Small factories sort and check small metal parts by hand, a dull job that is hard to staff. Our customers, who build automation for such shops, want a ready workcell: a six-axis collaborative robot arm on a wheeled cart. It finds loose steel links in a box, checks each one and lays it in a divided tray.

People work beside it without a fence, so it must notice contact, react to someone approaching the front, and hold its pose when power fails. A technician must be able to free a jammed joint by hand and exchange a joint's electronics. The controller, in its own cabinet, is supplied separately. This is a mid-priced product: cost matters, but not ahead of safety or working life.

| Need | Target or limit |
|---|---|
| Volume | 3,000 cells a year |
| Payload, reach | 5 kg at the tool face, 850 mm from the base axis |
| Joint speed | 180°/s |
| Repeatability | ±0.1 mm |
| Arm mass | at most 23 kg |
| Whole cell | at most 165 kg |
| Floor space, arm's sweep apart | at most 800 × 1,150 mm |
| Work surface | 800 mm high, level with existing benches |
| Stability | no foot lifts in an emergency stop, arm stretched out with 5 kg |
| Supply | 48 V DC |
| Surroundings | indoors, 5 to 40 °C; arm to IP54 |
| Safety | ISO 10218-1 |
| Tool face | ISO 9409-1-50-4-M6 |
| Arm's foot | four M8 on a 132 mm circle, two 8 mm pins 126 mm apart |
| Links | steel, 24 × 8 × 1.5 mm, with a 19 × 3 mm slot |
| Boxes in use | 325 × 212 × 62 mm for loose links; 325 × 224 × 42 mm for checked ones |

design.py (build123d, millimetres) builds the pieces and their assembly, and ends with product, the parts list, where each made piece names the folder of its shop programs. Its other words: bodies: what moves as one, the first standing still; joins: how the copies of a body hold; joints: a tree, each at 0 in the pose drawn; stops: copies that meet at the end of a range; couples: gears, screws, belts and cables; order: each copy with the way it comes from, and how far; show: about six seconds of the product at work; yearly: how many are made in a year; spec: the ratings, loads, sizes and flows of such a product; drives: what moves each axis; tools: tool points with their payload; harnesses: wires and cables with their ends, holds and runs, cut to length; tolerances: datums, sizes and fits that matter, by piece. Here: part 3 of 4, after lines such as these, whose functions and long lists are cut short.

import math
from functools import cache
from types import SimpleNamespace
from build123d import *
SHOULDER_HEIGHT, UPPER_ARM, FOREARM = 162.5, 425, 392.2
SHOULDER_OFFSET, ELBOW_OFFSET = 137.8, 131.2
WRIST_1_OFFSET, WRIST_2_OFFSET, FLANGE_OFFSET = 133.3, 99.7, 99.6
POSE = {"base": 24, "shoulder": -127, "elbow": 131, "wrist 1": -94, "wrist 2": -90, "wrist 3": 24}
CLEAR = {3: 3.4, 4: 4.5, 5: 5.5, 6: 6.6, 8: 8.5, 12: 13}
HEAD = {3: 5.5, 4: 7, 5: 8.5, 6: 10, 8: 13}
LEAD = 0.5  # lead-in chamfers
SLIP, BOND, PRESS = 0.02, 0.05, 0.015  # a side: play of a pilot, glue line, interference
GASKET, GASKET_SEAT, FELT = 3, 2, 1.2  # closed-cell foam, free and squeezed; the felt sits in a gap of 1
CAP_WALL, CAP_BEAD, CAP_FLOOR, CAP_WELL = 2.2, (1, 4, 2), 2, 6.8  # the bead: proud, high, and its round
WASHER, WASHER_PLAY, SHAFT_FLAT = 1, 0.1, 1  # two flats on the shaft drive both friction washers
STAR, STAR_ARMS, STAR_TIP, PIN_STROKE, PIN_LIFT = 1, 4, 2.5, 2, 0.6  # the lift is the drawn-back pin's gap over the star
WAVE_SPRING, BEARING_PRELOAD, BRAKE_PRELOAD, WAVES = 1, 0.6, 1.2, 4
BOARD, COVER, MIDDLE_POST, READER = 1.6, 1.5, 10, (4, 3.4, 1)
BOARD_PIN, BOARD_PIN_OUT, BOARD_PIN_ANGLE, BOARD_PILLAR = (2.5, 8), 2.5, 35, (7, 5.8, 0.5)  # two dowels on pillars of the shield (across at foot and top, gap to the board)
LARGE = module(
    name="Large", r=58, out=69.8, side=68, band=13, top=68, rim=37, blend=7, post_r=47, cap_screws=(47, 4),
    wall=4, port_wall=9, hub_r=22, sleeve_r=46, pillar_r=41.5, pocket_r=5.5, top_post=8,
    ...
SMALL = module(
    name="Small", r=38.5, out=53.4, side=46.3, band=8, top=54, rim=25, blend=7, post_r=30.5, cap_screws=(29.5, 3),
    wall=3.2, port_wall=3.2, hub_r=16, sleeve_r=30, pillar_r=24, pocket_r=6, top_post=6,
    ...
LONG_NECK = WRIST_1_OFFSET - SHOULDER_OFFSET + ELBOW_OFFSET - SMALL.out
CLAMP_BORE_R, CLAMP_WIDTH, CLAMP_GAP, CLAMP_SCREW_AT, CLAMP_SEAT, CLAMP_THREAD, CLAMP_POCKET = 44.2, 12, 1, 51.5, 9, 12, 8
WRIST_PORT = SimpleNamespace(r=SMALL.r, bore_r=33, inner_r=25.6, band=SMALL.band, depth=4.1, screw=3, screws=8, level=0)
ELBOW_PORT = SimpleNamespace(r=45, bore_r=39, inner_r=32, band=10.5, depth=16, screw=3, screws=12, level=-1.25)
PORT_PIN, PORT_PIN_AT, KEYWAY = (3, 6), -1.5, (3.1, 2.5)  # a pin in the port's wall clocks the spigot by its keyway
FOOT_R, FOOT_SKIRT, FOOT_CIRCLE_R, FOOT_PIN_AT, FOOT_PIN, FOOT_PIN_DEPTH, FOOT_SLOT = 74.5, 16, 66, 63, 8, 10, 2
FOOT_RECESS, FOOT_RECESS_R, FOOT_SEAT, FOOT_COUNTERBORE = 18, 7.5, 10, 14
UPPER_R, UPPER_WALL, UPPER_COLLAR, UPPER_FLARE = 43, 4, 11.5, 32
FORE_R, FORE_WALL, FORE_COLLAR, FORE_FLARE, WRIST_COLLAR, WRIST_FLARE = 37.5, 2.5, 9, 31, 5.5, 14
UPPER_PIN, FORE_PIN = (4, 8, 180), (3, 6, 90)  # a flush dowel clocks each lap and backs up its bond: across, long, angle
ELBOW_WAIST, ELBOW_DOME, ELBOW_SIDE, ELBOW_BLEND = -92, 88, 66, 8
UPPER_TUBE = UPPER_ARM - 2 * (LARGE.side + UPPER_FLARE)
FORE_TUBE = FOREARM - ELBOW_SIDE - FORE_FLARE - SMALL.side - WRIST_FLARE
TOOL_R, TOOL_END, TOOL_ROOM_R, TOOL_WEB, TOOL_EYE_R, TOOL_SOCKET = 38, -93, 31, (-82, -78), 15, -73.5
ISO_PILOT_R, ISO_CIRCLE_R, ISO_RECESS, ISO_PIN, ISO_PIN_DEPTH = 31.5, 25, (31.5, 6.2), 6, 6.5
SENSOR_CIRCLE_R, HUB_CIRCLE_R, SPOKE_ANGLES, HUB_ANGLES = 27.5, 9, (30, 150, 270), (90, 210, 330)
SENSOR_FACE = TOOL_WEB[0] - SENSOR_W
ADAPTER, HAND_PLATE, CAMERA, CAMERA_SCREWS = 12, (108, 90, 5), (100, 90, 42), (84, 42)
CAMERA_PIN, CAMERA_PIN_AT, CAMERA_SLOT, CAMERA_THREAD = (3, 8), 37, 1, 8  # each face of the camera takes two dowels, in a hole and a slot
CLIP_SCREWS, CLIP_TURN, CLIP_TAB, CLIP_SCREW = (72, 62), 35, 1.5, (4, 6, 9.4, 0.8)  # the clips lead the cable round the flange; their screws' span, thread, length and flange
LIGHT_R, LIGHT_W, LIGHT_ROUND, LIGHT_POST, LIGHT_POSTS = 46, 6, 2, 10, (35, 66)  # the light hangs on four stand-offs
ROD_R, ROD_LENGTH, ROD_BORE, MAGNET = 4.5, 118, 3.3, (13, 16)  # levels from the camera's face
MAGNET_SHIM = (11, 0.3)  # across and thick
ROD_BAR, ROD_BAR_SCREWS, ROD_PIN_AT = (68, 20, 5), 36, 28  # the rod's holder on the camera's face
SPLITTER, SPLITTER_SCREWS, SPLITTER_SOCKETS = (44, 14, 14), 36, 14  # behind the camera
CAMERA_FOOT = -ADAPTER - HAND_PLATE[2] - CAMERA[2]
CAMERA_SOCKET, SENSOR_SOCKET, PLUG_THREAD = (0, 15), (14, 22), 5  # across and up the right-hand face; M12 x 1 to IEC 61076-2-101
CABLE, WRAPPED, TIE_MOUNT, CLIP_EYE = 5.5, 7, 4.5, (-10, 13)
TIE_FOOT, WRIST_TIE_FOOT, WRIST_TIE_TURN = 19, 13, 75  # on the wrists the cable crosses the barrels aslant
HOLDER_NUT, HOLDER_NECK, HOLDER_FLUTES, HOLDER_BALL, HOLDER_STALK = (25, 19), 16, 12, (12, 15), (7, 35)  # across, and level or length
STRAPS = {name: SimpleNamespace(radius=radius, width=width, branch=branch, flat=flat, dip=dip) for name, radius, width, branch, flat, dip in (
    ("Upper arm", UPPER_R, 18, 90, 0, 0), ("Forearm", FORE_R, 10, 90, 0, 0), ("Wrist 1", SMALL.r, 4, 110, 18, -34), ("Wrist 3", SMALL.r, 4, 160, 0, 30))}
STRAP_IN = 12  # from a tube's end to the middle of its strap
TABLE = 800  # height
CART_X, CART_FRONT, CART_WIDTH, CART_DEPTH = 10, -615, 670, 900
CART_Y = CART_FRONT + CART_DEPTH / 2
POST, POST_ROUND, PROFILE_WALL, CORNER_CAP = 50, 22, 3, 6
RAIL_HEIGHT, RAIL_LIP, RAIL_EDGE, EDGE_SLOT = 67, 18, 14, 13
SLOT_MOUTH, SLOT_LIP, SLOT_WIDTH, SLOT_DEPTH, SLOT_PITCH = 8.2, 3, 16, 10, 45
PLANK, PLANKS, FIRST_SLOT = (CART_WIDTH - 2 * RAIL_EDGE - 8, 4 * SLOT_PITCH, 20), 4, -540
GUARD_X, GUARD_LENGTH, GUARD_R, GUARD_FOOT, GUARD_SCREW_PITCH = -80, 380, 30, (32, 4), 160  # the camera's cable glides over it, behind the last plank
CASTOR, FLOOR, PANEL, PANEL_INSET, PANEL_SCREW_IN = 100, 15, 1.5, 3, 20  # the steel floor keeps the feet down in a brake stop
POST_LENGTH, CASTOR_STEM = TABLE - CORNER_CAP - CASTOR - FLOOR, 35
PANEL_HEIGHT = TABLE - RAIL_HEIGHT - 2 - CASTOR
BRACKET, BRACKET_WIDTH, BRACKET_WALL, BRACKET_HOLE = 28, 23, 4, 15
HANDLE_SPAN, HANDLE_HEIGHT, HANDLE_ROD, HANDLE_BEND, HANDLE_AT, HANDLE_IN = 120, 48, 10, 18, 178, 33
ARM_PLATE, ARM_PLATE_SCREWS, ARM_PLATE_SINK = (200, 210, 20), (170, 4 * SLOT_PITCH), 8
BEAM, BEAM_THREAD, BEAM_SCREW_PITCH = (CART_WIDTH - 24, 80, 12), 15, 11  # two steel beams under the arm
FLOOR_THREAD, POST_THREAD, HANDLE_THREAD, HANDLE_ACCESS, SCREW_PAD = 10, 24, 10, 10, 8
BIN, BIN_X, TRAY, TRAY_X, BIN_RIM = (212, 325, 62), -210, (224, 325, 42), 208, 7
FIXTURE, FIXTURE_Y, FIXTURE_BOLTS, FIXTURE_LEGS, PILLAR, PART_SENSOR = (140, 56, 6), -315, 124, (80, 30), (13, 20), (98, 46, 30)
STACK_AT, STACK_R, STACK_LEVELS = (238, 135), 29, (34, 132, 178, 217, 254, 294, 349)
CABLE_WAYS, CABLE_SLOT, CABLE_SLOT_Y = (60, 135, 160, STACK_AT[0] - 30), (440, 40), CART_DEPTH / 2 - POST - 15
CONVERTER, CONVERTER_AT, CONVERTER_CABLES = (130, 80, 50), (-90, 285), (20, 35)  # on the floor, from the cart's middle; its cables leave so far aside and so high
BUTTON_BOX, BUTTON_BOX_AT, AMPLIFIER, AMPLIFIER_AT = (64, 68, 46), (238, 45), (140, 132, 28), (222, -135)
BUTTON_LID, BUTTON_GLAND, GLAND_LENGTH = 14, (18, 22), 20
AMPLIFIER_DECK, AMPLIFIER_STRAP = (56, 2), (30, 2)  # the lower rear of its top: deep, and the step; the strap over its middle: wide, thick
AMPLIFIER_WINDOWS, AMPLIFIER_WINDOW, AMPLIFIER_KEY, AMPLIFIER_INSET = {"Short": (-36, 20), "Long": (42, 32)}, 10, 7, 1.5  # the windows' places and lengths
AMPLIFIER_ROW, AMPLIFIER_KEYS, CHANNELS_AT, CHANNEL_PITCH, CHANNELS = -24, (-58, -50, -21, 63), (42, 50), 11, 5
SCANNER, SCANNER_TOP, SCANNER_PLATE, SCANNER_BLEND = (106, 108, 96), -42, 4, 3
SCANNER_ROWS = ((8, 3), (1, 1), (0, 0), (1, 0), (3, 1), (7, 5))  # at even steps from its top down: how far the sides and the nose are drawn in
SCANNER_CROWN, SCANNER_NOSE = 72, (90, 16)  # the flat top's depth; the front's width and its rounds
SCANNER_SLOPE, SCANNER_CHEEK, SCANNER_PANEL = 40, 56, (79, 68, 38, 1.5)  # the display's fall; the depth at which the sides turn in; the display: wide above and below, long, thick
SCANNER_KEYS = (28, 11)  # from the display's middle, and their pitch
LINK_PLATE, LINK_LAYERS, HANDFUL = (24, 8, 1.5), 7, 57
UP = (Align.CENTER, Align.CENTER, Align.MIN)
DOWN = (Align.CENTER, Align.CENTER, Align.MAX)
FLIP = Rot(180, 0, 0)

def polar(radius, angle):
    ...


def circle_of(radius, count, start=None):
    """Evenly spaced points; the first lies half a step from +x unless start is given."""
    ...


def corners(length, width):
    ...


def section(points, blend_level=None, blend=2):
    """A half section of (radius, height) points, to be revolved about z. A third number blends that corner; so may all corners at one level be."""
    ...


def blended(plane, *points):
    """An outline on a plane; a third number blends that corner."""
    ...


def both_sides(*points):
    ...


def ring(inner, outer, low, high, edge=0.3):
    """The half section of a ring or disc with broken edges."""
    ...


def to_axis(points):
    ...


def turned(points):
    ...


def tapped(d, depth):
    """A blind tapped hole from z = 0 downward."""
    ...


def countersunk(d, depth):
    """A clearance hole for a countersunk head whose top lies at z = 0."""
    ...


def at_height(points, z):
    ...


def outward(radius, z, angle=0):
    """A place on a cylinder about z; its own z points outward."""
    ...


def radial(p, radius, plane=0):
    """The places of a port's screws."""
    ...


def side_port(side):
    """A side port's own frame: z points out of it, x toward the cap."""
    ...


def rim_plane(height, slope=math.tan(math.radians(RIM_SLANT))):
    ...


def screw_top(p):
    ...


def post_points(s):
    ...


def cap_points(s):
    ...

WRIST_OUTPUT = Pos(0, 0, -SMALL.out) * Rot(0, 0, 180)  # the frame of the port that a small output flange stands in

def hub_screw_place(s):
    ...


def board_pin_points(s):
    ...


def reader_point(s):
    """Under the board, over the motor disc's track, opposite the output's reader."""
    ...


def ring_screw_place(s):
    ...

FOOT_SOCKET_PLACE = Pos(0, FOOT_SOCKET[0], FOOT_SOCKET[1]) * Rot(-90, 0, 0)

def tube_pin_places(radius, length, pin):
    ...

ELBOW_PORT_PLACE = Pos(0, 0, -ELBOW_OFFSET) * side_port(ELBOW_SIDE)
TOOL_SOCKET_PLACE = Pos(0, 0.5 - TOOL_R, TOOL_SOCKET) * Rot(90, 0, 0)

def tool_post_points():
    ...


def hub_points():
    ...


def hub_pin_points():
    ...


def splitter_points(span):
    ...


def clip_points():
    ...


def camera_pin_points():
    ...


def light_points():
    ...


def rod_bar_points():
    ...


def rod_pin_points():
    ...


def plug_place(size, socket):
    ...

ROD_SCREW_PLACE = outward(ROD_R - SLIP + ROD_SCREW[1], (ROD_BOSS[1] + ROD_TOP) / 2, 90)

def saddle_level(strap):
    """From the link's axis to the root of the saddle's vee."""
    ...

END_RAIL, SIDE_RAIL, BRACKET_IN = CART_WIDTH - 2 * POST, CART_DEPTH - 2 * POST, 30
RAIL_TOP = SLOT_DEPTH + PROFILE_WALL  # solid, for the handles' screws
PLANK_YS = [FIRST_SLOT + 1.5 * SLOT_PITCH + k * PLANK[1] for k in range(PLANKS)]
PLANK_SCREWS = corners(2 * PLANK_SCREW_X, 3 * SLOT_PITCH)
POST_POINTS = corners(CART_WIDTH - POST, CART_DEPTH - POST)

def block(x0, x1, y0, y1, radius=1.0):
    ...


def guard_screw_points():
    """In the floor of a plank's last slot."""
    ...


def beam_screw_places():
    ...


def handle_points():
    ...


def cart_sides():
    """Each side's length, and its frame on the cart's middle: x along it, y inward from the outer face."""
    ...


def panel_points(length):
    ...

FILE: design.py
def panel(length):
    with BuildPart() as part:
        with BuildSketch():
            add(block(2 - length / 2, length / 2 - 2, -4, PANEL_HEIGHT, 2))
            with Locations(*panel_points(length)):
                Circle(CLEAR[5] / 2, mode=Mode.SUBTRACT)
        extrude(amount=PANEL)
    return part.part


def make_end_panel():
    return panel(END_RAIL)


def make_side_panel():
    return panel(SIDE_RAIL)


def make_castor():
    """A levelling castor."""
    with BuildPart() as part:
        revolve(section(to_axis([(6, CASTOR_STEM), (6, 0), (30, 0), (30, -12), (24, -16), (24, -55), (10, -55), (10, 14 - CASTOR), (25, 10 - CASTOR), (25, -CASTOR)])), Axis.Z)
        with BuildSketch(Plane.XZ):
            Polygon((0, -18), (0, -50), (-45, -72), (-64, -72), (-64, -40), (-36, -18), align=None)
        extrude(amount=17, both=True)
        with Locations((-54, 0, 36 - CASTOR)):
            Cylinder(31, 26, rotation=(90, 0, 0))
    return part.part


def make_bracket():
    """A gusseted angle: one leg lies on z = 0 toward +x, the other stands on x = 0."""
    with BuildPart() as part:
        with BuildSketch(Plane.XZ):
            Polygon((0, 0), (BRACKET, 0), (BRACKET, BRACKET_WALL + 1), (BRACKET_WALL + 1, BRACKET), (0, BRACKET), align=None)
        extrude(amount=BRACKET_WIDTH / 2, both=True)
        with Locations((BRACKET_WALL, 0, BRACKET_WALL)):
            Box(BRACKET, BRACKET_WIDTH - 6, BRACKET, align=(Align.MIN, Align.CENTER, Align.MIN), mode=Mode.SUBTRACT)
        with Locations(Pos(BRACKET_HOLE, 0, 0), Pos(0, 0, BRACKET_HOLE) * Rot(0, 90, 0)):
            Cylinder(CLEAR[6] / 2, 3 * BRACKET_WALL, mode=Mode.SUBTRACT)
    return part.part


def make_slot_nut():
    with BuildPart() as part:
        with Locations((0, 0, -SLOT_LIP)):
            Box(12, SLOT_WIDTH - 1.5, 5.5, align=DOWN)
            Box(12, SLOT_MOUTH - 0.4, SLOT_LIP - 1, align=UP)
        Hole(3)
    return part.part


def make_handle():
    half = HANDLE_SPAN / 2
    with BuildPart() as part:
        with BuildLine() as path:
            FilletPolyline((-half, 0, 0), (-half, 0, HANDLE_HEIGHT), (half, 0, HANDLE_HEIGHT), (half, 0, 0), radius=HANDLE_BEND)
        with BuildSketch(Plane(origin=(-half, 0, 0))):
            Circle(HANDLE_ROD / 2)
        sweep(path=path.line)
        with Locations(Pos(-half, 0) * FLIP, Pos(half, 0) * FLIP):
            add(tapped(5, HANDLE_THREAD), mode=Mode.SUBTRACT)
    return part.part


def make_arm_plate():
    with BuildPart() as part:
        Box(*ARM_PLATE, align=DOWN)
        chamfer(part.edges().group_by(Axis.Z)[-1], LEAD)
        with Locations(*corners(*ARM_PLATE_SCREWS)):
            CounterBoreHole(CLEAR[6] / 2, HEAD[6] / 2 + 0.5, ARM_PLATE_SINK)
        with Locations(*circle_of(FOOT_CIRCLE_R, 4)):
            Hole(4)
        with Locations(*circle_of(FOOT_PIN_AT, 2, 0)):
            Hole(FOOT_PIN / 2 - PRESS)
    return part.part


# ================================================================ equipment on the cart
def fixture_plan():
    with BuildSketch() as sketch:
        RectangleRounded(FIXTURE[0], 22, 4)
        RectangleRounded(PART_SENSOR[0] + 6, FIXTURE[1], 4)
        with GridLocations(FIXTURE_BOLTS, 0, 2, 1):
            Circle(CLEAR[6] / 2, mode=Mode.SUBTRACT)
    return sketch.sketch


def make_fixture_plate():
    with BuildPart() as part:
        extrude(fixture_plan(), amount=FIXTURE[2])
        with Locations(*(place * FLIP for place in at_height(corners(*FIXTURE_LEGS), 0))):
            add(countersunk(6, 8), mode=Mode.SUBTRACT)
    return part.part


def make_pillar():
    return turned(ring(CLEAR[6] / 2, PILLAR[0] / 2, 0, PILLAR[1], LEAD))


def make_part_sensor():
    with BuildPart() as part:
        Box(*PART_SENSOR, align=UP)
        fillet(part.edges().filter_by(Axis.Z), 2)
        with Locations((0, 0, PART_SENSOR[2])):
            Box(PART_SENSOR[0] - 12, 26, 18, align=DOWN, mode=Mode.SUBTRACT)
        with Locations(plug_place(PART_SENSOR, SENSOR_SOCKET)):
            Hole(6, PLUG_THREAD + 0.5)
        with Locations(*corners(*FIXTURE_LEGS)):
            Cylinder(3, 11, align=UP, mode=Mode.SUBTRACT)
    return part.part


def tote(size, wall_in):
    """A stacking box: rim and foot flanges, with the wall set in between them."""
    width, length, height = size
    with BuildPart() as part:
        for inset, low, high in ((0, height - 5, height), (wall_in, 0, height), (BIN_RIM, 0, 5)):
            with BuildSketch(Plane.XY.offset(low)):
                RectangleRounded(width - 2 * inset, length - 2 * inset, 9)
            extrude(amount=high - low)
        with BuildSketch(Plane.XY.offset(3)):
            RectangleRounded(width - 2 * wall_in - 5, length - 2 * wall_in - 5, 6.5)
        extrude(amount=height, mode=Mode.SUBTRACT)
    return part.part

def make_bin():
    width, length, height = BIN
    with BuildPart() as part:
        add(tote(BIN, 2 * BIN_RIM))
        with Locations(*(p for span in (128, 160) for p in corners(span, length - 3 * BIN_RIM - 1))):
            Box(3, BIN_RIM + 1, height - 1, align=UP)
        with Locations(*(p for span in (90, 240, 272) for p in corners(width - 3 * BIN_RIM - 1, span))):
            Box(BIN_RIM + 1, 3, height - 1, align=UP)
        with Locations((0, 0, height - 16)), GridLocations(0, length - 3 * BIN_RIM - 1, 1, 2):
            Box(128, BIN_RIM + 1, 3)
    return part.part


def make_tray():
    return tote(TRAY, BIN_RIM + 1)


def make_divider_grid():
    width, length, height = TRAY[0] - 2 * BIN_RIM - 8, TRAY[1] - 2 * BIN_RIM - 8, TRAY[2] - 6
    with BuildPart() as part:
        with BuildSketch():
            with GridLocations(53, 0, 4, 1):
                Rectangle(2, length)
            with GridLocations(0, 56, 1, 4):
                Rectangle(width, 2)
        extrude(amount=height)
    return part.part


def make_links():
    length, width, thick = LINK_PLATE
    with BuildPart() as part:
        for layer in range(LINK_LAYERS):
            with BuildSketch(Plane.XY.offset(layer * thick)):
                for k in range(4 * layer, 4 * layer + 4):
                    turn = 47 * k * k + 20 * k
                    room = [HANDFUL - 0.5 - width - abs(v) for v in polar(length - width, turn)]
                    with Locations((room[0] * (k * 3 % 11 / 10 - 0.5), room[1] * (k * 8 % 13 / 12 - 0.5))):
                        SlotOverall(length, width, rotation=turn)
                        SlotOverall(length - 5, width - 5, rotation=turn, mode=Mode.SUBTRACT)
            extrude(amount=thick)
    return part.part


def ears(span):
    with BuildSketch() as sketch:
        SlotCenterToCenter(span, 14)
        with GridLocations(span, 0, 2, 1):
            Circle(CLEAR[6] / 2, mode=Mode.SUBTRACT)
    return sketch.sketch


STACK_EARS, BUTTON_EARS, AMPLIFIER_EARS = 2 * STACK_R + 32, BUTTON_BOX[0] + 14, 4 * SLOT_PITCH
CONVERTER_EARS = CONVERTER[0] + 14
GLAND_PLACE = Pos(-BUTTON_BOX[0] / 2, *BUTTON_GLAND) * Rot(0, -90, 0)


def make_stack_foot():
    with BuildPart() as part:
        revolve(section(ring(0, STACK_R + 9, 0, STACK_LEVELS[0], 2)), Axis.Z)
        extrude(ears(STACK_EARS), amount=BRACKET_WALL)
    return part.part


def make_stack_tier(k):
    return turned(ring(0, STACK_R, STACK_LEVELS[k], STACK_LEVELS[k + 1], 1))


def make_button_box():
    width, depth, height = BUTTON_BOX
    with BuildPart() as part:
        Box(*BUTTON_BOX, align=UP)
        fillet(part.edges().filter_by(Axis.Z) + part.edges().group_by(Axis.Z)[-1], 4)
        with BuildSketch(Plane.XY.offset(height - BUTTON_LID)):  # the lid's seam
            RectangleRounded(width + 2, depth + 2, 5)
            RectangleRounded(width - 1, depth - 1, 3.5, mode=Mode.SUBTRACT)
        extrude(amount=0.6, mode=Mode.SUBTRACT)
        extrude(ears(BUTTON_EARS), amount=BRACKET_WALL)
        with BuildSketch(Plane(GLAND_PLACE)):
            RegularPolygon(8.5, 6, major_radius=False)
        extrude(amount=5)
        with Locations(GLAND_PLACE):
            add(turned(to_axis([(6.5, 5), (6.5, 8), (8, 8), (8, GLAND_LENGTH - 4), (5, GLAND_LENGTH)])))
    return part.part


def make_button_bezel():
    return turned(ring(12, 15, 0, 10, 0.5))


def make_button():
    return turned(ring(0, 12, 0, 14, 1))


def make_converter():
    with BuildPart() as part:
        Box(*CONVERTER, align=UP)
        fillet(part.edges().filter_by(Axis.Z), 3)
        extrude(ears(CONVERTER_EARS), amount=BRACKET_WALL)
    return part.part


def key_places():
    return [Pos(x, AMPLIFIER_ROW, AMPLIFIER[2] - AMPLIFIER_INSET) for x in AMPLIFIER_KEYS]


def channel_key_places():
    x, y = CHANNELS_AT
    return [Pos(x + (k - (CHANNELS - 1) / 2) * CHANNEL_PITCH, y, AMPLIFIER[2] - AMPLIFIER_DECK[1] - AMPLIFIER_INSET) for k in range(CHANNELS)]


def window_place(kind):
    return Pos(AMPLIFIER_WINDOWS[kind][0], AMPLIFIER_ROW, AMPLIFIER[2] - AMPLIFIER_INSET)


def make_amplifier_window(kind):
    with BuildPart() as part:
        with BuildSketch():
            RectangleRounded(AMPLIFIER_WINDOWS[kind][1], AMPLIFIER_WINDOW, 1.5)
        extrude(amount=AMPLIFIER_INSET)
    return part.part


def make_amplifier_key():
    return turned(ring(0, AMPLIFIER_KEY / 2, 0, 2 * AMPLIFIER_INSET, 0.5))


def make_amplifier():
    _, depth, height = AMPLIFIER
    with BuildPart() as part:
        Box(*AMPLIFIER, align=UP)
        fillet(part.edges().filter_by(Axis.Z), 5)
        with Locations((0, (depth - AMPLIFIER_DECK[0]) / 2, height)):
            Box(AMPLIFIER[0], *AMPLIFIER_DECK, align=DOWN, mode=Mode.SUBTRACT)
        fillet(part.edges().group_by(Axis.Z)[-1], 1.5)
        with Locations(*key_places(), *channel_key_places()):
            Cylinder(AMPLIFIER_KEY / 2, AMPLIFIER_INSET, align=UP, mode=Mode.SUBTRACT)
        for kind in AMPLIFIER_WINDOWS:
            with Locations(window_place(kind)):
                add(make_amplifier_window(kind), mode=Mode.SUBTRACT)
    return part.part


def make_amplifier_strap():
    """Over the case from front to back, with a foot on a slot of the table at each end."""
    width, thick = AMPLIFIER_STRAP
    side, top, tip = AMPLIFIER[1] / 2, AMPLIFIER[2], AMPLIFIER_EARS / 2 + 10
    with BuildPart() as part:
        with BuildSketch(Plane.YZ) as profile:
            Polygon((0, top), (side, top), (side, 0), (tip, 0), (tip, thick), (side + thick, thick), (side + thick, top + thick), (0, top + thick), align=None)
            for corner, radius in (((side, top), 1.5), ((side + thick, thick), 1.5), ((side, 0), 1.5 + thick), ((side + thick, top + thick), 1.5 + thick)):
                fillet(profile.vertices().sort_by_distance(corner)[0], radius)
            mirror(about=Plane.YZ)
        extrude(amount=width / 2, both=True)
        with GridLocations(0, AMPLIFIER_EARS, 1, 2):
            Hole(CLEAR[6] / 2)
    return part.part


SCANNER_BOLTS = ((0, -21), (0, -34))
SCANNER_SCREWS = [(x, y + SCANNER_TOP - SCANNER[2] / 2) for x, y in corners(60, 60)]


def scanner_plate_plan():
    """Seen from the front; y = 0 is the table's top."""
    low = SCANNER_TOP - SCANNER[2]
    with BuildSketch() as sketch:
        Polygon((0, -6), (-40, SCANNER_TOP - 6), (-40, low), (40, low), (40, SCANNER_TOP - 6), align=None)
        fillet(sketch.vertices(), 5)
        with Locations(*SCANNER_BOLTS):
            Circle(CLEAR[6] / 2, mode=Mode.SUBTRACT)
    return sketch.sketch


def make_scanner_plate():
    with BuildPart() as part:
        extrude(scanner_plate_plan(), amount=SCANNER_PLATE)
        with Locations(*(place * FLIP for place in at_height(SCANNER_SCREWS, 0))):
            add(countersunk(4, 6), mode=Mode.SUBTRACT)
    return part.part


SCANNER_DISPLAY = Pos(0, SCANNER_TOP, SCANNER_CROWN) * Rot(SCANNER_SLOPE - 90, 0, 0)  # on the sloping face's upper edge; z points out of it
SCANNER_PANEL_PLACE = SCANNER_DISPLAY * Pos(0, -SCANNER_BLEND - 1.5 - SCANNER_PANEL[2] / 2, -SCANNER_PANEL[3])


def scanner_panel_outline():
    above, below, length, _ = SCANNER_PANEL
    return blended(Plane.XY, *both_sides((below / 2, -length / 2, 5), (above / 2, length / 2, 2)))


def make_scanner():
    """In its plate's frame: y up, z forward. Barrelled sides, cheeks that turn in toward the nose, and a sloping face for the display."""
    (width, depth, height), (nose, nose_round) = SCANNER, SCANNER_NOSE
    with BuildPart() as part:
        loft([blended(Plane.XZ.offset(k * height / (len(SCANNER_ROWS) - 1) - SCANNER_TOP),
                      *both_sides((width / 2 - side, 0), (width / 2 - side, SCANNER_CHEEK, 2 * width), ((nose - side) / 2, depth - front, nose_round)))
              for k, (side, front) in enumerate(SCANNER_ROWS)])
        split(bisect_by=Plane(SCANNER_DISPLAY), keep=Keep.BOTTOM)
        faces = part.faces().sort_by(Axis.Y)[-1], part.faces().sort_by(Axis.Y)[0], part.faces().filter_by(Plane(SCANNER_DISPLAY))[0]
        fillet([edge for edge in part.edges() if edge.center().Z > 1 and any(edge in face.edges() for face in faces)], SCANNER_BLEND)
        extrude(SCANNER_PANEL_PLACE * scanner_panel_outline(), amount=2 * SCANNER_PANEL[3], mode=Mode.SUBTRACT)
        with Locations(*SCANNER_SCREWS):
            Cylinder(2, 8, align=UP, mode=Mode.SUBTRACT)
    return part.part


def make_scanner_panel():
    """The screen lies between two ribs."""
    length, thick = SCANNER_PANEL[2:]
    with BuildPart() as part:
        extrude(scanner_panel_outline(), amount=thick)
        with Locations((0, 0, thick)):
            Box(26, length - 10, 1, mode=Mode.SUBTRACT)
            with GridLocations(32, 0, 2, 1):
                Box(1.5, length - 1, 1.6)
    return part.part


def scanner_key_places(side):
    """Keys on the right, lamps on the left."""
    return [SCANNER_PANEL_PLACE * Pos(side * SCANNER_KEYS[0], k * SCANNER_KEYS[1], SCANNER_PANEL[3]) for k in (-1, 0, 1)]


def make_scanner_key():
    return turned(ring(0, 4, 0, 1.5, 0.5))


def make_scanner_lamp():
    return turned(ring(0, 2, 0, 1))


def make_scanner_window():
    return turned(to_axis([(36, 0), (30, 42), (32, 42), (32, 48)]))


# ================================================================ the arm's frames: J is a module's housing, OUT its output
def next_output(housing_frame):
    return housing_frame * side_port(LARGE.side) * Pos(0, 0, LARGE.out)


def next_wrist(output, side):
    return output * Pos(0, 0, -SMALL.out - side) * Rot(0, -90, 0)


WORLD = Pos(0, 0, 0)
MOUNT = Pos(0, 0, TABLE + ARM_PLATE[2])
OUT1 = MOUNT * Pos(0, 0, SHOULDER_HEIGHT)
J1 = OUT1 * Rot(0, 0, 180 + POSE["base"])
OUT2 = next_output(J1)
J2 = OUT2 * Rot(0, 0, -90 - POSE["shoulder"])
J3 = J2 * Pos(UPPER_ARM, 0, 0) * Rot(0, 0, 180)
OUT3 = J3 * Rot(0, 0, 180 - POSE["elbow"])
J4 = OUT3 * Pos(FOREARM, 0, -ELBOW_OFFSET) * Rot(0, 180, 0)
OUT4 = J4 * Rot(0, 0, 270 + POSE["wrist 1"])
J5 = next_wrist(OUT4, LONG_NECK)
OUT5 = J5 * Rot(0, 0, -POSE["wrist 2"])
J6 = next_wrist(OUT5, SMALL.side)
OUT6 = J6 * Rot(0, 0, -90 - POSE["wrist 3"])
HAND = OUT6 * Pos(0, 0, -FLANGE_OFFSET)
TOOL_LENGTH = ROD_LENGTH + MAGNET[1] + MAGNET_SHIM[1] - CAMERA_FOOT

# name, module, housing, its frame and body, the output's frame and body, sense of the axis
AXES = [SimpleNamespace(name=n, s=s, housing=h, frame=f, body=b, output=o, driven=d, sense=w) for n, s, h, f, b, o, d, w in (
    ("base", LARGE, "Large housing", J1, "shoulder link", OUT1, "frame", 1),
    ("shoulder", LARGE, "Large housing", J2, "upper arm", OUT2, "shoulder link", -1),
    ("elbow", LARGE, "Large housing", J3, "upper arm", OUT3, "forearm", -1),
    ("wrist 1", SMALL, "Small housing", J4, "forearm", OUT4, "wrist link 1", 1),
    ("wrist 2", SMALL, "Long housing", J5, "wrist link 1", OUT5, "wrist link 2", -1),
    ("wrist 3", SMALL, "Small housing", J6, "wrist link 2", OUT6, "hand", -1))]
LINKS = ["frame", "shoulder link", "upper arm", "forearm", "wrist link 1", "wrist link 2", "hand"]


# ================================================================ copies, joins and order of assembly
# Every screw and post of arm and hand goes in with thread locker, which also seals the through threads. The gears' screws are grade 12.9.
PLACES, BODIES, JOINS, ORDER = {}, {link: [] for link in LINKS}, [], []
ABOVE, BELOW = (0, 0, 1), (0, 0, -1)


def point(frame, x=0, y=0, z=0):
    return [round(v, 3) for v in (frame * Pos(x, y, z)).position]


def way(frame, direction=ABOVE):
    return [round(v, 6) for v in (frame * Pos(*direction)).position - frame.position]


def copy(piece, body, place):
    PLACES.setdefault(piece, []).append(place)
    name = f"{piece}-{len(PLACES[piece])}"
    BODIES.setdefault(body, []).append(name)
    return name


def step(steps, names, frame, direction=ABOVE, travel=60):
    steps.append({"put": list(names), "from": way(frame, direction), "travel": travel})


def put(steps, piece, body, *places, side=ABOVE, travel=60):
    """Copies of a piece that go in at one step, from that side of their own frame."""
    names = [copy(piece, body, place) for place in places]
    step(steps, names, places[0], side, travel)
    return names[0] if len(names) == 1 else names


def group(steps, name, inner, frame, direction=ABOVE, travel=150):
    steps.append({"group": name, "steps": inner})
    step(steps, ["@" + name], frame, direction, travel)


def wrap(steps, piece, body, place, around, how="clamp"):
    name = copy(piece, body, place)
    # Straps are wound and buckled. A band is endless: parked on the link beside it, it is stretched over its seat and holds by its tension
    steps.append({"put": [name], "in_place": "wound"})
    JOINS.append([name, around, how])
    return name


def build_rotor(a):
    s, body, steps = a.s, a.name + " rotor", []
    level, size = lambda z: a.frame * Pos(0, 0, z), s.name + " "
    a.shaft = put(steps, size + "shaft", body, a.frame)
    a.rotor = put(steps, size + "rotor", body, a.frame, side=BELOW)
    put(steps, size + "brake spring", body, level(s.collar))
    a.washer = put(steps, size + "friction washer", body, level(s.star - WASHER))
    a.star = put(steps, size + "star wheel", a.name + " star", level(s.star))
    put(steps, size + "friction washer", body, level(s.star + STAR))
    clip = put(steps, size + "circlip", body, level(s.clip))
    JOINS.extend([[a.rotor, a.shaft, "glue"], [clip, a.shaft, "snap"]])
    a.races = []
    for z, side in ((s.front, BELOW), (s.rear, ABOVE)):
        inner, outer = copy(size + "bearing inner ring", body, level(z)), copy(size + "bearing outer ring", a.body, level(z))
        step(steps, [inner, outer], a.frame, side)
        JOINS.append([inner, a.shaft, "press"])
        a.races.append(outer)
    return steps


def build_module(a):
    """The steps that build one joint module on the bench."""
    s, frame, body, rotor_body, steps = a.s, a.frame, a.body, a.name + " rotor", []
    level, size = lambda z: frame * Pos(0, 0, z), s.name + " "
    over = lambda points, z, base=frame: [base * place for place in at_height(points, z)]
    a.case = put(steps, a.housing, body, frame)
    snap_ring = put(steps, size + "snap ring", body, level(s.front - s.clip_w))
    a.stator = put(steps, size + "stator", body, frame, travel=100)
    group(steps, a.name + " rotor set", build_rotor(a), frame)
    seal = put(steps, size + "shaft seal", body, level(s.seal), side=BELOW)
    put(steps, size + "bearing spring", body, level(s.lip - WAVE_SPRING))
    shield = []
    a.shield = put(shield, size + "end shield", body, frame)
    JOINS.extend([dowel, a.shield, "press"] for dowel in put(shield, "Dowel 2.5x8", body, *over(board_pin_points(s), s.board + BOARD_PIN_OUT - BOARD_PIN[1])))
    group(steps, a.name + " shield", shield, frame)
    a.pin_place = frame * Pos(0, s.pin_at, s.shield_top)
    a.solenoid, a.pin = copy(size + "solenoid", body, a.pin_place), copy(size + "brake pin", a.name + " brake pin", a.pin_place)
    step(steps, [a.solenoid, a.pin], frame)
    put(steps, size + "lower post", body, *over(post_points(s), s.post_seat))

    gear = []
    a.flexspline, a.wave = copy(size + "flexspline", body, frame), copy(size + "wave generator", rotor_body, frame)
    a.spline = copy(size + "circular spline", a.driven, a.output)
    step(gear, [copy(size + "gear outer ring", body, frame), copy(size + "gear rollers", a.driven, a.output), a.spline, a.flexspline, a.wave], frame)
    put(gear, size + "O-ring", body, level(s.gear_seat - 0.4 * s.o_ring[1]))
    group(steps, a.name + " gear", gear, frame, BELOW)
    put(steps, f"Screw M{s.screw}x{s.gear_screw}", body, *(p * FLIP for p in over(circle_of(s.gear_circle, s.screws), s.gear_face)))
    output = []
    a.flange = put(output, size + "output flange", a.driven, a.output)
    tube = put(output, size + "cable tube", a.driven, a.output)
    put(output, size + "felt ring", a.driven, a.output)
    group(steps, a.name + " output", output, frame, BELOW)
    put(steps, f"Screw M{s.screw}x{s.flange_screw}", a.driven, *(p * FLIP for p in over(circle_of(s.ring_circle, s.screws, 0), s.dish, a.output)))

    encoder = []
    hub = put(encoder, size + "encoder hub", rotor_body, frame)
    guide = [copy(f"{size}guide bearing {part} ring", on, level(s.guide_seat)) for part, on in (("outer", rotor_body), ("inner", a.driven))]
    step(encoder, guide, frame)
    JOINS.append([put(encoder, size + "guide clip", rotor_body, level(s.guide_top)), hub, "snap"])
    motor_ring = put(encoder, size + "motor encoder ring", rotor_body, frame)
    group(steps, a.name + " motor encoder", encoder, frame)
    put(steps, "Set screw M2.5x4", rotor_body, frame * hub_screw_place(s), travel=10)
    board = []
    a.board = put(board, size + "drive board", body, level(s.board))
    reader = put(board, "Encoder reader", body, *over([reader_point(s)], s.board), side=BELOW)
    group(steps, a.name + " board", board, frame)
    put(steps, size + "output encoder ring", a.driven, frame)  # set on a feeler gauge over its reader
    put(steps, "Set screw M2.5x4", a.driven, frame * ring_screw_place(s), travel=10)
    put(steps, "Middle post", body, *over(post_points(s), s.board + BOARD))
    cover = []
    a.cover = put(cover, size + "cover plate", body, level(s.cover))
    a.grommet = put(cover, size + "grommet", body, level(s.cover))
    if s is SMALL:
        put(cover, "Small top post", body, *over(cap_points(s), s.cover + COVER))
        put(cover, "Nut M3", body, *(place * FLIP for place in over(cap_points(s), s.cover)))
    group(steps, a.name + " cover", cover, frame)
    put(steps, "Large top post" if s is LARGE else "Button screw M3x6", body, *over(post_points(s), s.cover + COVER))
    JOINS.extend([[a.stator, a.case, "glue"], [seal, a.case, "press"], [a.races[0], a.case, "press"], [a.wave, a.shaft, "press"], [tube, a.flange, "glue"],
                  [snap_ring, a.case, "snap"], [guide[0], hub, "press"], [motor_ring, hub, "glue"], [a.grommet, a.cover, "snap"], [reader, a.board, "solder"]])
    return steps


def close_clamp(body, plane, toothed, grooved):
    """Two clamp halves, their two screws and the band, on a mating plane."""
    halves = [plane * Rot(0, 0, turn) for turn in (0, 180)]
    names = [put(ORDER, "Clamp half", body, half, side=(0, 1, 0), travel=70) for half in halves]
    for half in halves:
        put(ORDER, "Screw M4x20", body, half * Pos(CLAMP_SCREW_AT, CLAMP_SEAT, 0) * Rot(-90, 0, 0))
    JOINS.extend([name, flange, "clamp"] for name in names for flange in (toothed, grooved))
    return wrap(ORDER, "Large band", body, plane, names[0])


def drive_pin(steps, body, place, pin, seat):
    """A dowel that is pressed in until it is flush with that place."""
    d, length = pin[:2]
    JOINS.append([put(steps, f"Dowel {d}x{length}", body, place * Pos(0, 0, -length), travel=20), seat, "press"])


def pin_port(steps, body, plane, p, socket):
    drive_pin(steps, body, plane * outward(screw_top(p), PORT_PIN_AT), PORT_PIN, socket)


def close_port(body, plane, p, socket):
    for place in radial(p, screw_top(p)):
        put(ORDER, f"Countersunk screw M{p.screw}x10", body, plane * place, travel=20)
    return wrap(ORDER, "Small band" if p is WRIST_PORT else "Elbow band", body, plane, socket)


def build_tube(body, first, tube, second, radius, length, pin):
    """A tube with its two bonded and pinned ends, each given as (piece, place)."""
    steps = []
    middle = put(steps, tube[0], body, tube[1])
    ends = [put(steps, piece, body, place, side=BELOW) for piece, place in (first, second)]
    JOINS.extend([end, middle, "glue"] for end in ends)
    for end, place in zip(ends, tube_pin_places(radius, length, pin)):
        drive_pin(steps, body, tube[1] * place, pin, end)
    return steps, ends


def build_tool_flange():
    steps, sensor = [], []
    over = lambda points, z: [OUT6 * place for place in at_height(points, z)]
    flange = put(sensor, "Tool flange", "hand", OUT6)
    pins = put(sensor, "Dowel 3x8", "hand", *over(hub_pin_points(), SENSOR_FACE - 4))
    spokes = put(sensor, "Sensor body", "hand", OUT6)
    foil = put(sensor, "Gauge foil", "hand", OUT6 * Pos(0, 0, TOOL_WEB[0] - 1))
    put(sensor, "Screw M4x10", "hand", *over(hub_points(), TOOL_WEB[0] - 1))
    pin_port(steps, "hand", OUT6 * WRIST_OUTPUT, WRIST_PORT, put(steps, "Tool housing", "hand", OUT6))
    group(steps, "force sensor", sensor, OUT6, BELOW)
    put(steps, "Screw M3x10", "hand", *over(circle_of(SENSOR_CIRCLE_R, 6, 0), TOOL_WEB[1]))
    seal = put(steps, "Flange seal", "hand", OUT6, side=BELOW)
    put(steps, "Tool socket", "hand", OUT6 * TOOL_SOCKET_PLACE)
    put(steps, "Middle post", "hand", *over(tool_post_points(), TOOL_WEB[1]))
    put(steps, "Tool board", "hand", OUT6 * Pos(0, 0, TOOL_WEB[1] + MIDDLE_POST))
    put(steps, "Button screw M3x6", "hand", *over(tool_post_points(), TOOL_WEB[1] + MIDDLE_POST + BOARD))
    JOINS.extend([[foil, spokes, "glue"], [seal, flange, "press"], *([pin, flange, "press"] for pin in pins)])  # the seal is stretched on
    return steps


def build_arm():
    base, shoulder, elbow, wrist_1, wrist_2, wrist_3 = AXES
    steps = []
    foot = put(steps, "Foot", "frame", MOUNT)
    put(steps, "Base socket", "frame", MOUNT * FOOT_SOCKET_PLACE)
    group(ORDER, "foot with socket", steps, MOUNT)
    put(ORDER, "Screw M8x25", "frame", *(MOUNT * place for place in at_height(circle_of(FOOT_CIRCLE_R, 4), FOOT_SEAT)), travel=120)
    group(ORDER, "base joint", build_module(base), J1)
    base.closed = close_clamp("frame", OUT1 * Pos(0, 0, -LARGE.out), base.flange, foot)
    group(ORDER, "shoulder joint", build_module(shoulder), J2)
    shoulder.closed = close_clamp(base.body, J1 * side_port(LARGE.side), shoulder.flange, base.case)

    low, high = J2 * side_port(LARGE.side), J3 * side_port(LARGE.side)
    steps, ends = build_tube("upper arm", ("Upper tube end", low), ("Upper tube", low * Pos(0, 0, UPPER_FLARE)), ("Upper tube end", high), UPPER_R, UPPER_TUBE, UPPER_PIN)
    group(ORDER, "upper tube", steps, low)
    close_clamp("upper arm", low, ends[0], shoulder.case)
    group(ORDER, "elbow joint", build_module(elbow), low)
    close_clamp("upper arm", high, ends[1], elbow.case)
    bend = put(ORDER, "Elbow", "forearm", OUT3, side=BELOW)
    elbow.closed = close_clamp("forearm", OUT3 * Pos(0, 0, -LARGE.out), elbow.flange, bend)

    root, tip = OUT3 * ELBOW_PORT_PLACE, J4 * side_port(SMALL.side)
    steps, _ = build_tube("forearm", ("Forearm root", root), ("Forearm tube", root * Pos(0, 0, FORE_FLARE)), ("Forearm tip", tip), FORE_R, FORE_TUBE, FORE_PIN)
    pin_port(ORDER, "forearm", root, ELBOW_PORT, bend)
    group(ORDER, "forearm tube", steps, root)
    close_port("forearm", root, ELBOW_PORT, bend)
    for a, side in ((wrist_1, SMALL.side), (wrist_2, LONG_NECK), (wrist_3, SMALL.side)):
        steps, port = build_module(a), a.frame * side_port(side)
        pin_port(steps, a.body, port, WRIST_PORT, a.case)
        group(ORDER, a.name + " joint", steps, a.frame, (-1, 0, 0))
        close_port(a.body, port, WRIST_PORT, a.case)
    group(ORDER, "tool flange", build_tool_flange(), OUT6, BELOW)
    close_port("hand", OUT6 * WRIST_OUTPUT, WRIST_PORT, "Tool housing-1")

    for a in AXES:
        seal = copy(a.s.name + " gasket", a.body, a.frame * rim_plane(a.s.rim).location * Pos(0, 0, (GASKET_SEAT - GASKET) / 2))
        step(ORDER, [seal], a.frame)
        put(ORDER, a.s.name + " cap", a.body, a.frame)
        put(ORDER, "Cap screw", a.body, *(a.frame * place for place in at_height(cap_points(a.s), a.s.cap_boss + CAP_FLOOR)))


CAMERA_BASE = HAND * Pos(0, 0, CAMERA_FOOT)
CAMERA_PLUG, PLUG_LENGTH = CAMERA_BASE * plug_place(CAMERA, CAMERA_SOCKET), 54
SPLITTER_PLACE = CAMERA_BASE * Pos(0, 0, CAMERA[2] - SPLITTER[2])
TOOL_PLUG = OUT6 * TOOL_SOCKET_PLACE * Pos(0, 0, 3)
CLIPS = [HAND * Pos(x, y, -ADAPTER) * Rot(0, 0, math.copysign(CLIP_TURN, x)) for x, y in clip_points()]
DRESS = [  # from the hand down: name, strap, its place, body and seat; the stalk, and how it is set on its ball: aside, along the link, and turned
    ("wrist 3", "Wrist 3", J6 * Rot(0, 0, 200) * Pos(0, 0, -17) * Rot(0, 90, 0), "wrist link 2", "Small housing-2", "Wide holder clamp", (8, 11, 55)),
    ("wrist 1", "Wrist 1", J4 * Pos(0, 0, -13) * Rot(0, -90, 0) * Rot(-70, 0, 0), "forearm", "Small housing-1", "Cross holder clamp", (-3, 14, -125)),
    ("forearm", "Forearm", OUT3 * Pos(ELBOW_SIDE + FORE_FLARE + STRAP_IN, 0, -ELBOW_OFFSET) * Rot(-78, 0, 0), "forearm", "Forearm tube-1", "Cross holder clamp", (-27, 8, -16)),
    *((name, "Upper arm", J2 * Pos(UPPER_ARM / 2 + side * (UPPER_TUBE / 2 - STRAP_IN), 0, 0) * Rot(-81, 0, 0), "upper arm", "Upper tube-1", "Holder clamp", setting)
      for name, side, setting in (("elbow", 1, (0, 0, 0)), ("shoulder", -1, (-14, -16, -8))))]
ARM_TIES = {  # between the holders, so that each span of the cable crosses one joint only: on that link, the mount, its place and its seat
    "wrist link 2": ("Wrist tie mount", J6 * outward(SMALL.r, -12, -103) * Rot(0, 0, WRIST_TIE_TURN), "Small housing-2"),
    "wrist link 1": ("Wrist tie mount", OUT4 * outward(SMALL.branch_r, -68, 54) * Rot(0, 0, WRIST_TIE_TURN), "Long housing-1"),
    "shoulder link": ("Base tie mount", J1 * outward(LARGE.r, -35, -105), "Large housing-1")}
EYES = {}


def pin_camera(steps, seat, points, level, side):
    """Two dowels that are pressed into a piece, and stand half their length into the camera's face at that level."""
    places = at_height(points, level - CAMERA_PIN[1] / 2)
    JOINS.extend([pin, seat, "press"] for pin in put(steps, "Dowel 3x8", "hand", *(CAMERA_BASE * place for place in places), side=side))


def fit_holder(name, kind, place, body, seat, stalk, setting):
    foot = place * Pos(0, 0, saddle_level(STRAPS[kind]))
    ball = foot * Pos(0, 0, HOLDER_BALL[1]) * Rot(*setting)
    saddle, nut, head = copy("Holder saddle", body, foot), copy("Holder nut", body, foot), copy(stalk, body, ball)
    step(ORDER, [saddle, nut, head], foot, travel=30)
    JOINS.append([wrap(ORDER, kind + " strap", body, place, seat, "tie"), saddle, "tie"])
    EYES[name] = head, ball * Pos(0, 0, HOLDER_STALK[1])


def build_hand():
    adapter = []
    disc = put(adapter, "Hand adapter", "hand", HAND)
    pin = put(adapter, "Dowel 6x12", "hand", HAND * Pos(0, -ISO_CIRCLE_R, -6))
    group(ORDER, "hand adapter", adapter, HAND, BELOW, 60)
    under = -ADAPTER - HAND_PLATE[2]
    plate = []
    pin_camera(plate, put(plate, "Hand plate", "hand", HAND * Pos(0, 0, under)), camera_pin_points(), CAMERA[2], BELOW)
    group(ORDER, "hand plate", plate, HAND, BELOW, 60)
    put(ORDER, "Countersunk screw M6x25", "hand", *(HAND * place * FLIP for place in at_height(circle_of(ISO_CIRCLE_R, 4), under)))
    put(ORDER, "Camera", "hand", CAMERA_BASE, side=BELOW)
    put(ORDER, "Screw M4x12", "hand", *(HAND * place for place in at_height(corners(*CAMERA_SCREWS), -ADAPTER)), travel=20)
    put(ORDER, "Camera plug", "hand", CAMERA_PLUG)
    picker, holder = [], []
    put(picker, "Pick rod", "hand", CAMERA_BASE)
    magnet = put(picker, "Magnet", "hand", CAMERA_BASE * Pos(0, 0, -ROD_LENGTH), side=BELOW)
    JOINS.append([put(picker, "Magnet shim", "hand", CAMERA_BASE * Pos(0, 0, -ROD_LENGTH - MAGNET[1]), side=BELOW), magnet, "glue"])
    pin_camera(holder, put(holder, "Rod holder", "hand", CAMERA_BASE), rod_pin_points(), 0, ABOVE)
    group(picker, "rod holder", holder, HAND, travel=60)
    put(picker, "Set screw M4x5", "hand", CAMERA_BASE * ROD_SCREW_PLACE)
    group(ORDER, "picker", picker, HAND, BELOW, 60)
    hung = lambda points, z: [CAMERA_BASE * place * FLIP for place in at_height(points, z)]
    put(ORDER, "Countersunk screw M4x12", "hand", *hung(rod_bar_points(), -ROD_BAR[2]))
    put(ORDER, "Light post", "hand", *hung(light_points(), 0))
    put(ORDER, "Ring light", "hand", CAMERA_BASE, side=BELOW, travel=130)
    put(ORDER, "Button screw M3x10", "hand", *hung(light_points(), -LIGHT_POST - LIGHT_W))
    put(ORDER, "Cable clip", "hand", *CLIPS, side=(0, -1, 0))
    put(ORDER, "Clip screw", "hand", *(clip * Pos(0, 0, CLIP_TAB) for clip in CLIPS), travel=20)
    put(ORDER, "Splitter", "hand", SPLITTER_PLACE, side=BELOW)
    put(ORDER, "Screw M3x20", "hand", *(SPLITTER_PLACE * Pos(*p) * FLIP for p in splitter_points(SPLITTER_SCREWS)))
    put(ORDER, "Tool plug", "hand", TOOL_PLUG)
    JOINS.append([pin, disc, "press"])
    for holder in DRESS:
        fit_holder(*holder)
    for body, (piece, place, seat) in ARM_TIES.items():
        mount = put(ORDER, piece, body, place, travel=15)
        JOINS.append([mount, seat, "glue"])
        EYES[body] = mount, place * Pos(0, 0, TIE_MOUNT + CABLE / 2)


CART, TOP = Pos(CART_X, CART_Y, 0), Pos(0, 0, TABLE)
CONVERTER_PLACE = CART * Pos(*CONVERTER_AT, CASTOR + FLOOR)
BIN_FRONT = CART_FRONT + EDGE_SLOT + BRACKET_HOLE
BIN_PLACE = TOP * Pos(BIN_X, BIN_FRONT + 0.5 - BIN_RIM + BIN[1] / 2, 0)
TRAY_PLACE = TOP * Pos(TRAY_X, BIN_FRONT + 0.5 - BIN_RIM + TRAY[1] / 2, 0)
FRONT_STOPS = [TOP * Pos(x, BIN_FRONT, 0) * Rot(0, 0, -90) for x in (BIN_X - 43, BIN_X + 53, TRAY_X - 56, TRAY_X + 60)]
SIDE_STOPS = [TOP * Pos(x + side * (size[0] / 2 - BIN_RIM + 0.5), FIRST_SLOT + SLOT_PITCH, 0) * Rot(0, 0, 90 - 90 * side) for x, size, side in ((BIN_X, BIN, 1), (TRAY_X, TRAY, -1))]
FIXTURE_PLACE = TOP * Pos(0, FIXTURE_Y, 0)
SENSOR_PLACE = FIXTURE_PLACE * Pos(0, 0, 2 * FIXTURE[2] + PILLAR[1])
SENSOR_PLUG, SENSOR_PLUG_LENGTH = SENSOR_PLACE * plug_place(PART_SENSOR, SENSOR_SOCKET), 44

STACK_PLACE, BUTTON_PLACE, AMPLIFIER_PLACE = (TOP * Pos(*at) for at in (STACK_AT, BUTTON_BOX_AT, AMPLIFIER_AT))
SCANNER_PLACE = TOP * Pos(CART_X + CART_WIDTH / 2 - POST + EDGE_SLOT, CART_FRONT, 0) * Rot(90, 0, 0)
SCANNER_BODY = SCANNER_PLACE * Pos(0, 0, SCANNER_PLATE)
SCANNER_GLAND = 14 - SCANNER[0] / 2
AMPLIFIER_FEET = AMPLIFIER_PLACE * Rot(0, 0, 90)
TIES = [*(TOP * Pos(x, CART_FRONT + CART_DEPTH - POST, -45) * Rot(90, 0, 90 if k else 0) for k, x in enumerate(CABLE_WAYS)),
        *(SCANNER_PLACE * Pos(SCANNER_GLAND, y, -PANEL_INSET) * Rot(0, 0, 90) for y in (-260, -450, -640))]


def pair(place, span, z=0):
    return [place * Pos(side * span / 2, 0, z) for side in (-1, 1)]


def table_nuts():
    """Where something is screwed to the planks."""
    places = [*(stop * Pos(BRACKET_HOLE, 0, 0) for stop in SIDE_STOPS), *pair(FIXTURE_PLACE, FIXTURE_BOLTS),
              *pair(STACK_PLACE, STACK_EARS), *pair(BUTTON_PLACE, BUTTON_EARS), *pair(AMPLIFIER_FEET, AMPLIFIER_EARS)]
    return [place.position for place in places]


def slide_nuts(steps, positions):
    put(steps, "Slot nut", "frame", *(Pos(p) for p in sorted(positions, key=lambda p: p.X)), side=(1, 0, 0), travel=CART_WIDTH)


def build_cart():
    feet = [CART * Pos(x, y, CASTOR) * Rot(0, 0, 90 * k) for k, (x, y) in enumerate(POST_POINTS)]
    floor = put(ORDER, "Floor", "frame", CART * Pos(0, 0, CASTOR))
    JOINS.append([put(ORDER, "Floor grommet", "frame", CART * Pos(0, CABLE_SLOT_Y, CASTOR)), floor, "snap"])
    put(ORDER, "Converter", "frame", CONVERTER_PLACE)
    put(ORDER, "Button screw M6x12", "frame", *pair(CONVERTER_PLACE, CONVERTER_EARS, BRACKET_WALL))
    posts = put(ORDER, "Corner post", "frame", *(foot * Pos(0, 0, FLOOR) for foot in feet))
    put(ORDER, "Castor", "frame", *(foot * Rot(0, 0, 45) for foot in feet), side=BELOW)
    sides = [(length, CART * side * TOP) for length, side in cart_sides()]
    for piece, (length, side) in zip(("Front rail", "Rear rail", "Side rail", "Side rail"), sides):
        if piece == "Front rail":
            steps = []
            put(steps, piece, "frame", side)
            slide_nuts(steps, [(stop * Pos(BRACKET_HOLE, 0, 0)).position for stop in FRONT_STOPS])
            group(ORDER, "front rail", steps, WORLD)
        else:
            put(ORDER, piece, "frame", side, travel=120)
        for end in (-1, 1):
            bracket = side * Pos(end * length / 2, BRACKET_IN, -RAIL_HEIGHT) * Rot(0, 0, 90 + 90 * end) * FLIP
            put(ORDER, "Bracket", "frame", bracket)
            put(ORDER, "Button screw M6x12", "frame", bracket * Pos(BRACKET_HOLE, 0, BRACKET_WALL))
            screw = copy("Button screw M6x12", "frame", bracket * Pos(BRACKET_WALL, 0, BRACKET_HOLE) * Rot(0, 90, 0))
            ORDER.append({"put": [screw], "path": [way(bracket, (40, 0, 0)), way(side, (0, POST, 0)), [0, 0, 2 * RAIL_HEIGHT]]})
    rear = sides[1][1]
    put(ORDER, "Handle", "frame", *(place * Pos(0, HANDLE_IN, 0) for place in pair(rear, 2 * HANDLE_AT)))
    put(ORDER, "Screw M5x20", "frame", *(rear * place * FLIP for place in at_height(handle_points(), -RAIL_TOP)), travel=110)
    for side in (-1, 1):
        beam = TOP * Pos(CART_X, (side * ARM_PLATE_SCREWS[1] + BEAM[2]) / 2, -PLANK[2]) * Rot(90, 0, 0)
        put(ORDER, "Cross beam", "frame", beam, side=(0, -1, 0), travel=90)
        put(ORDER, "Screw M6x40", "frame", *(beam * place for place in beam_screw_places()))
    for k, y in enumerate(PLANK_YS):
        steps, plank = [], TOP * Pos(CART_X, y, 0)
        put(steps, "Plank" if k < PLANKS - 2 else "Rear plank", "frame", plank)
        slide_nuts(steps, [p for p in table_nuts() if abs(p.Y - y) < PLANK[1] / 2])
        if k == PLANKS - 1:
            put(steps, "Edge guard", "frame", plank, side=(0, 1, 0))
            put(steps, "Button screw M5x12", "frame", *(plank * place * FLIP for place in at_height(guard_screw_points(), -PLANK[2] - GUARD_FOOT[1])))
        group(ORDER, f"plank {k + 1}", steps, WORLD)
        put(ORDER, "Screw M4x16", "frame", *(plank * place for place in at_height(PLANK_SCREWS, -SLOT_DEPTH)))
    put(ORDER, "Slot nut", "frame", *(SCANNER_PLACE * Pos(*p) * Rot(0, 0, 90) for p in reversed(SCANNER_BOLTS)), side=(1, 0, 0))
    caps = put(ORDER, "Corner cap", "frame", *(foot * Pos(0, 0, FLOOR + POST_LENGTH) for foot in feet))
    JOINS.extend([end_cap, post, "press"] for end_cap, post in zip(caps, posts))
    for length, side in sides:
        sheet = side * Pos(0, PANEL_INSET + PANEL, CASTOR - TABLE) * Rot(90, 0, 0)
        put(ORDER, "End panel" if length == END_RAIL else "Side panel", "frame", sheet)
        put(ORDER, "Button screw M5x8", "frame", *(sheet * place for place in at_height(panel_points(length), PANEL)))
    plate = put(ORDER, "Arm plate", "frame", MOUNT)
    put(ORDER, "Screw M6x45", "frame", *(MOUNT * place for place in at_height(corners(*ARM_PLATE_SCREWS), -ARM_PLATE_SINK)))
    pins = put(ORDER, "Dowel 8x20", "frame", *pair(MOUNT, 2 * FOOT_PIN_AT, -12))
    JOINS.extend([pin, plate, "press"] for pin in pins)


STACK_TIERS = ("Stack light body", "Blue lamp", "Green lamp", "Amber lamp", "Red lamp", "Stack light top")


def build_equipment():
    unit = lambda steps, *parts: step(steps, [copy(piece, "frame", place) for piece, place in parts], WORLD)
    stops = FRONT_STOPS + SIDE_STOPS
    put(ORDER, "Bracket", "frame", *stops)
    put(ORDER, "Screw M6x12", "frame", *(stop * Pos(BRACKET_HOLE, 0, BRACKET_WALL) for stop in stops))

    fixture, legs = [], [FIXTURE_PLACE * Pos(*p) for p in corners(*FIXTURE_LEGS)]
    put(fixture, "Part sensor", "frame", SENSOR_PLACE)
    put(fixture, "Sensor plug", "frame", SENSOR_PLUG)
    put(fixture, "Fixture plate", "frame", SENSOR_PLACE * FLIP)
    put(fixture, "Pillar", "frame", *(place * Pos(0, 0, FIXTURE[2]) for place in legs + pair(FIXTURE_PLACE, FIXTURE_BOLTS)), side=BELOW)
    put(fixture, "Fixture plate", "frame", FIXTURE_PLACE, side=BELOW)
    put(fixture, "Countersunk screw M6x40", "frame", *(leg * FLIP for leg in legs))
    group(ORDER, "fixture", fixture, WORLD, travel=70)
    put(ORDER, "Screw M6x40", "frame", *pair(SENSOR_PLACE, FIXTURE_BOLTS))

    unit(ORDER, ("Stack light foot", STACK_PLACE), *((tier, STACK_PLACE) for tier in STACK_TIERS))
    lid = BUTTON_PLACE * Pos(0, 0, BUTTON_BOX[2])
    unit(ORDER, ("Button box", BUTTON_PLACE), ("Button bezel", lid), ("Start button", lid))
    unit(ORDER, ("Amplifier", AMPLIFIER_PLACE), ("Amplifier strap", AMPLIFIER_PLACE), *(("Amplifier key", AMPLIFIER_PLACE * place) for place in key_places() + channel_key_places()),
         *((kind + " amplifier window", AMPLIFIER_PLACE * window_place(kind)) for kind in AMPLIFIER_WINDOWS))
    put(ORDER, "Button screw M6x10", "frame", *pair(AMPLIFIER_FEET, AMPLIFIER_EARS, AMPLIFIER_STRAP[1]))
    put(ORDER, "Screw M6x12", "frame", *(p for place, span in ((STACK_PLACE, STACK_EARS), (BUTTON_PLACE, BUTTON_EARS)) for p in pair(place, span, BRACKET_WALL)))

    scanner = []
    unit(scanner, ("Scanner", SCANNER_BODY), ("Scanner panel", SCANNER_BODY * SCANNER_PANEL_PLACE),
         *((piece, SCANNER_BODY * place) for piece, side in (("Scanner key", 1), ("Scanner lamp", -1)) for place in scanner_key_places(side)),
         ("Scanner window", SCANNER_BODY * Pos(0, SCANNER_TOP - SCANNER[2], SCANNER[1] / 2) * Rot(90, 0, 0)))
    put(scanner, "Scanner plate", "frame", SCANNER_PLACE, side=BELOW)
    put(scanner, "Countersunk screw M4x10", "frame", *(SCANNER_PLACE * Pos(*p) * FLIP for p in SCANNER_SCREWS))
    group(ORDER, "scanner", scanner, SCANNER_PLACE)
    put(ORDER, "Button screw M6x12", "frame", *(SCANNER_BODY * Pos(*p) for p in SCANNER_BOLTS), travel=120)

    mounts = [put(ORDER, "Tie mount", "frame", place, travel=20) for place in TIES]
    JOINS.extend([mount, seat, "glue"] for mount, seat in zip(mounts, ["Rear rail-1"] * 4 + ["End panel-1"] * 3))

    for piece, place in (("Bin", BIN_PLACE), ("Tray", TRAY_PLACE)):
        box = put(ORDER, piece, "frame", place, travel=80)
        JOINS.extend([box, plank, "rests"] for plank in ("Plank-1", "Plank-2"))
    JOINS.append([put(ORDER, "Divider grid", "frame", TRAY_PLACE * Pos(0, 0, 3)), "Tray-1", "rests"])
    heaps = put(ORDER, "Links", "frame", *(BIN_PLACE * Pos(HANDFUL * (k % 3 - 1), HANDFUL * (k // 3 - 2), 3) * Rot(0, 0, 90 * (k + k // 5)) for k in range(15)), travel=80)
    JOINS.extend([heap, "Bin-1", "rests"] for heap in heaps)


build_cart()
build_equipment()
build_arm()
build_hand()


# ================================================================ wiring
# The controller, with the mains, the earthed 48 V supply and the contactor that the pendant's stop button opens, stands in a cabinet of its own.
# On the arm's side of that contactor it has the brake chopper: from 52 V it takes the braking energy into 6.8 ohm, 400 W.
# It holds the mean current to 6 A (4.2 A usual, 12 A peak), and its slow 6.3 A fuse guards the supply wires, the thinnest of which is AWG22 PTFE.
# 48 V: base socket, then from drive board to drive board beside the RS-485 pair, and on to the tool board. Each board has a suppressor diode.
# The RS-485 pair ends in 120 ohm in the controller and on the tool board.
# It passes the small boards unfused, 5.4 A with all three wrists at their rating and the tool; a slow 4 A fuse on each feeds that joint alone (1.6 A, 3.1 A peak).
# On each drive board the bridge (J3) drives the motor. Large: 0.17 N m/A and 44 V at 3030 rpm; 9.7 A rated and 12.2 A at the peak, of the bridge's 14. Small: 2 A of 3.
# The brake coil (J4) hangs on the 48 V behind a 1 A fuse: 0.75 A for 50 ms draws the pin, and 20% pulses, 0.15 A, hold it.
# 12 V 0.6 A feeds the gate drivers and the gate of the coil's second switch, through a switch that a second controller, the supervisor, holds closed.
# Both controllers read both encoders and the three currents, check position, speed and torque against the limits, and compare their figures over the bus.
# A stop ends the run telegram on the bus. Either controller then takes away the torque and drops the pin by itself, even while the moving arm feeds the 48 V.
# Through a turning joint the supply wires lie loose beside the twisted bus pair, so that each takes its own twist: 360 degrees over 177 mm or more between ties.
# 5 V 0.6 A feeds the output encoder's reader, and through 3.3 V both controllers and the motor encoder's reader.
# On the tool board: 3.3 V for the strain gauges (J2); 24 V, behind a fast 1 A fuse, for the tool socket (J3), whose protected outputs switch light and magnet.
# Camera, amplifier, stack light, start button and scanner take 24 V from the controller's terminals, fused at 1 A, by their own cables.
# The converter on the cart's floor feeds those terminals, where its 0 V is earthed. Its 48 V comes from ahead of the contactor, behind a slow 3.15 A fuse.
BUS, PHASES, BRAKE = ("+48V", "GND", "BUS_A", "BUS_B"), ("U", "V", "W"), ("+48V_BRAKE", "BRAKE")
WRIST_BUS = ("+48V_IN", *BUS[1:])  # ahead of the small boards' fuses
GAUGES = ("+3V3", *(f"GAUGE_{k}" for k in range(1, 7)), "GAUGE_REF", "GND")
TOOL_PINS = ("AI2", "AI3", "TO0", "TO1", "+24V", "TI0", "TI1", "GND")
DIN_COLOURS = ("white", "brown", "green", "yellow", "grey", "pink", "blue", "red")
PLUG_TAIL = 29  # from the tie on a cover plate over to its plug, under the cap
HARNESSES = []


def end(on, by, frame, at=(0, 0, 0), out=ABOVE, **more):
    return {**({"on": on} if on else {}), "by": by, "at": point(frame, *at), "out": way(frame, out), **more}


def led(frame, *points):
    return [point(frame, *p) for p in points]


def wire_set(name, first, second, run, nets, sizes, colours, amps, cover=None, **more):
    wires = [[net, f"a.{k}", f"b.{k}", f"{size} {colour}", load] for k, (net, size, colour, load) in enumerate(zip(nets, sizes, colours, amps), 1)]
    HARNESSES.append({"name": name, "ends": {"a": first, "b": second}, "runs": [{"via": ["a", *run, "b"], **({"cover": cover} if cover else {})}], "wires": wires, **more})
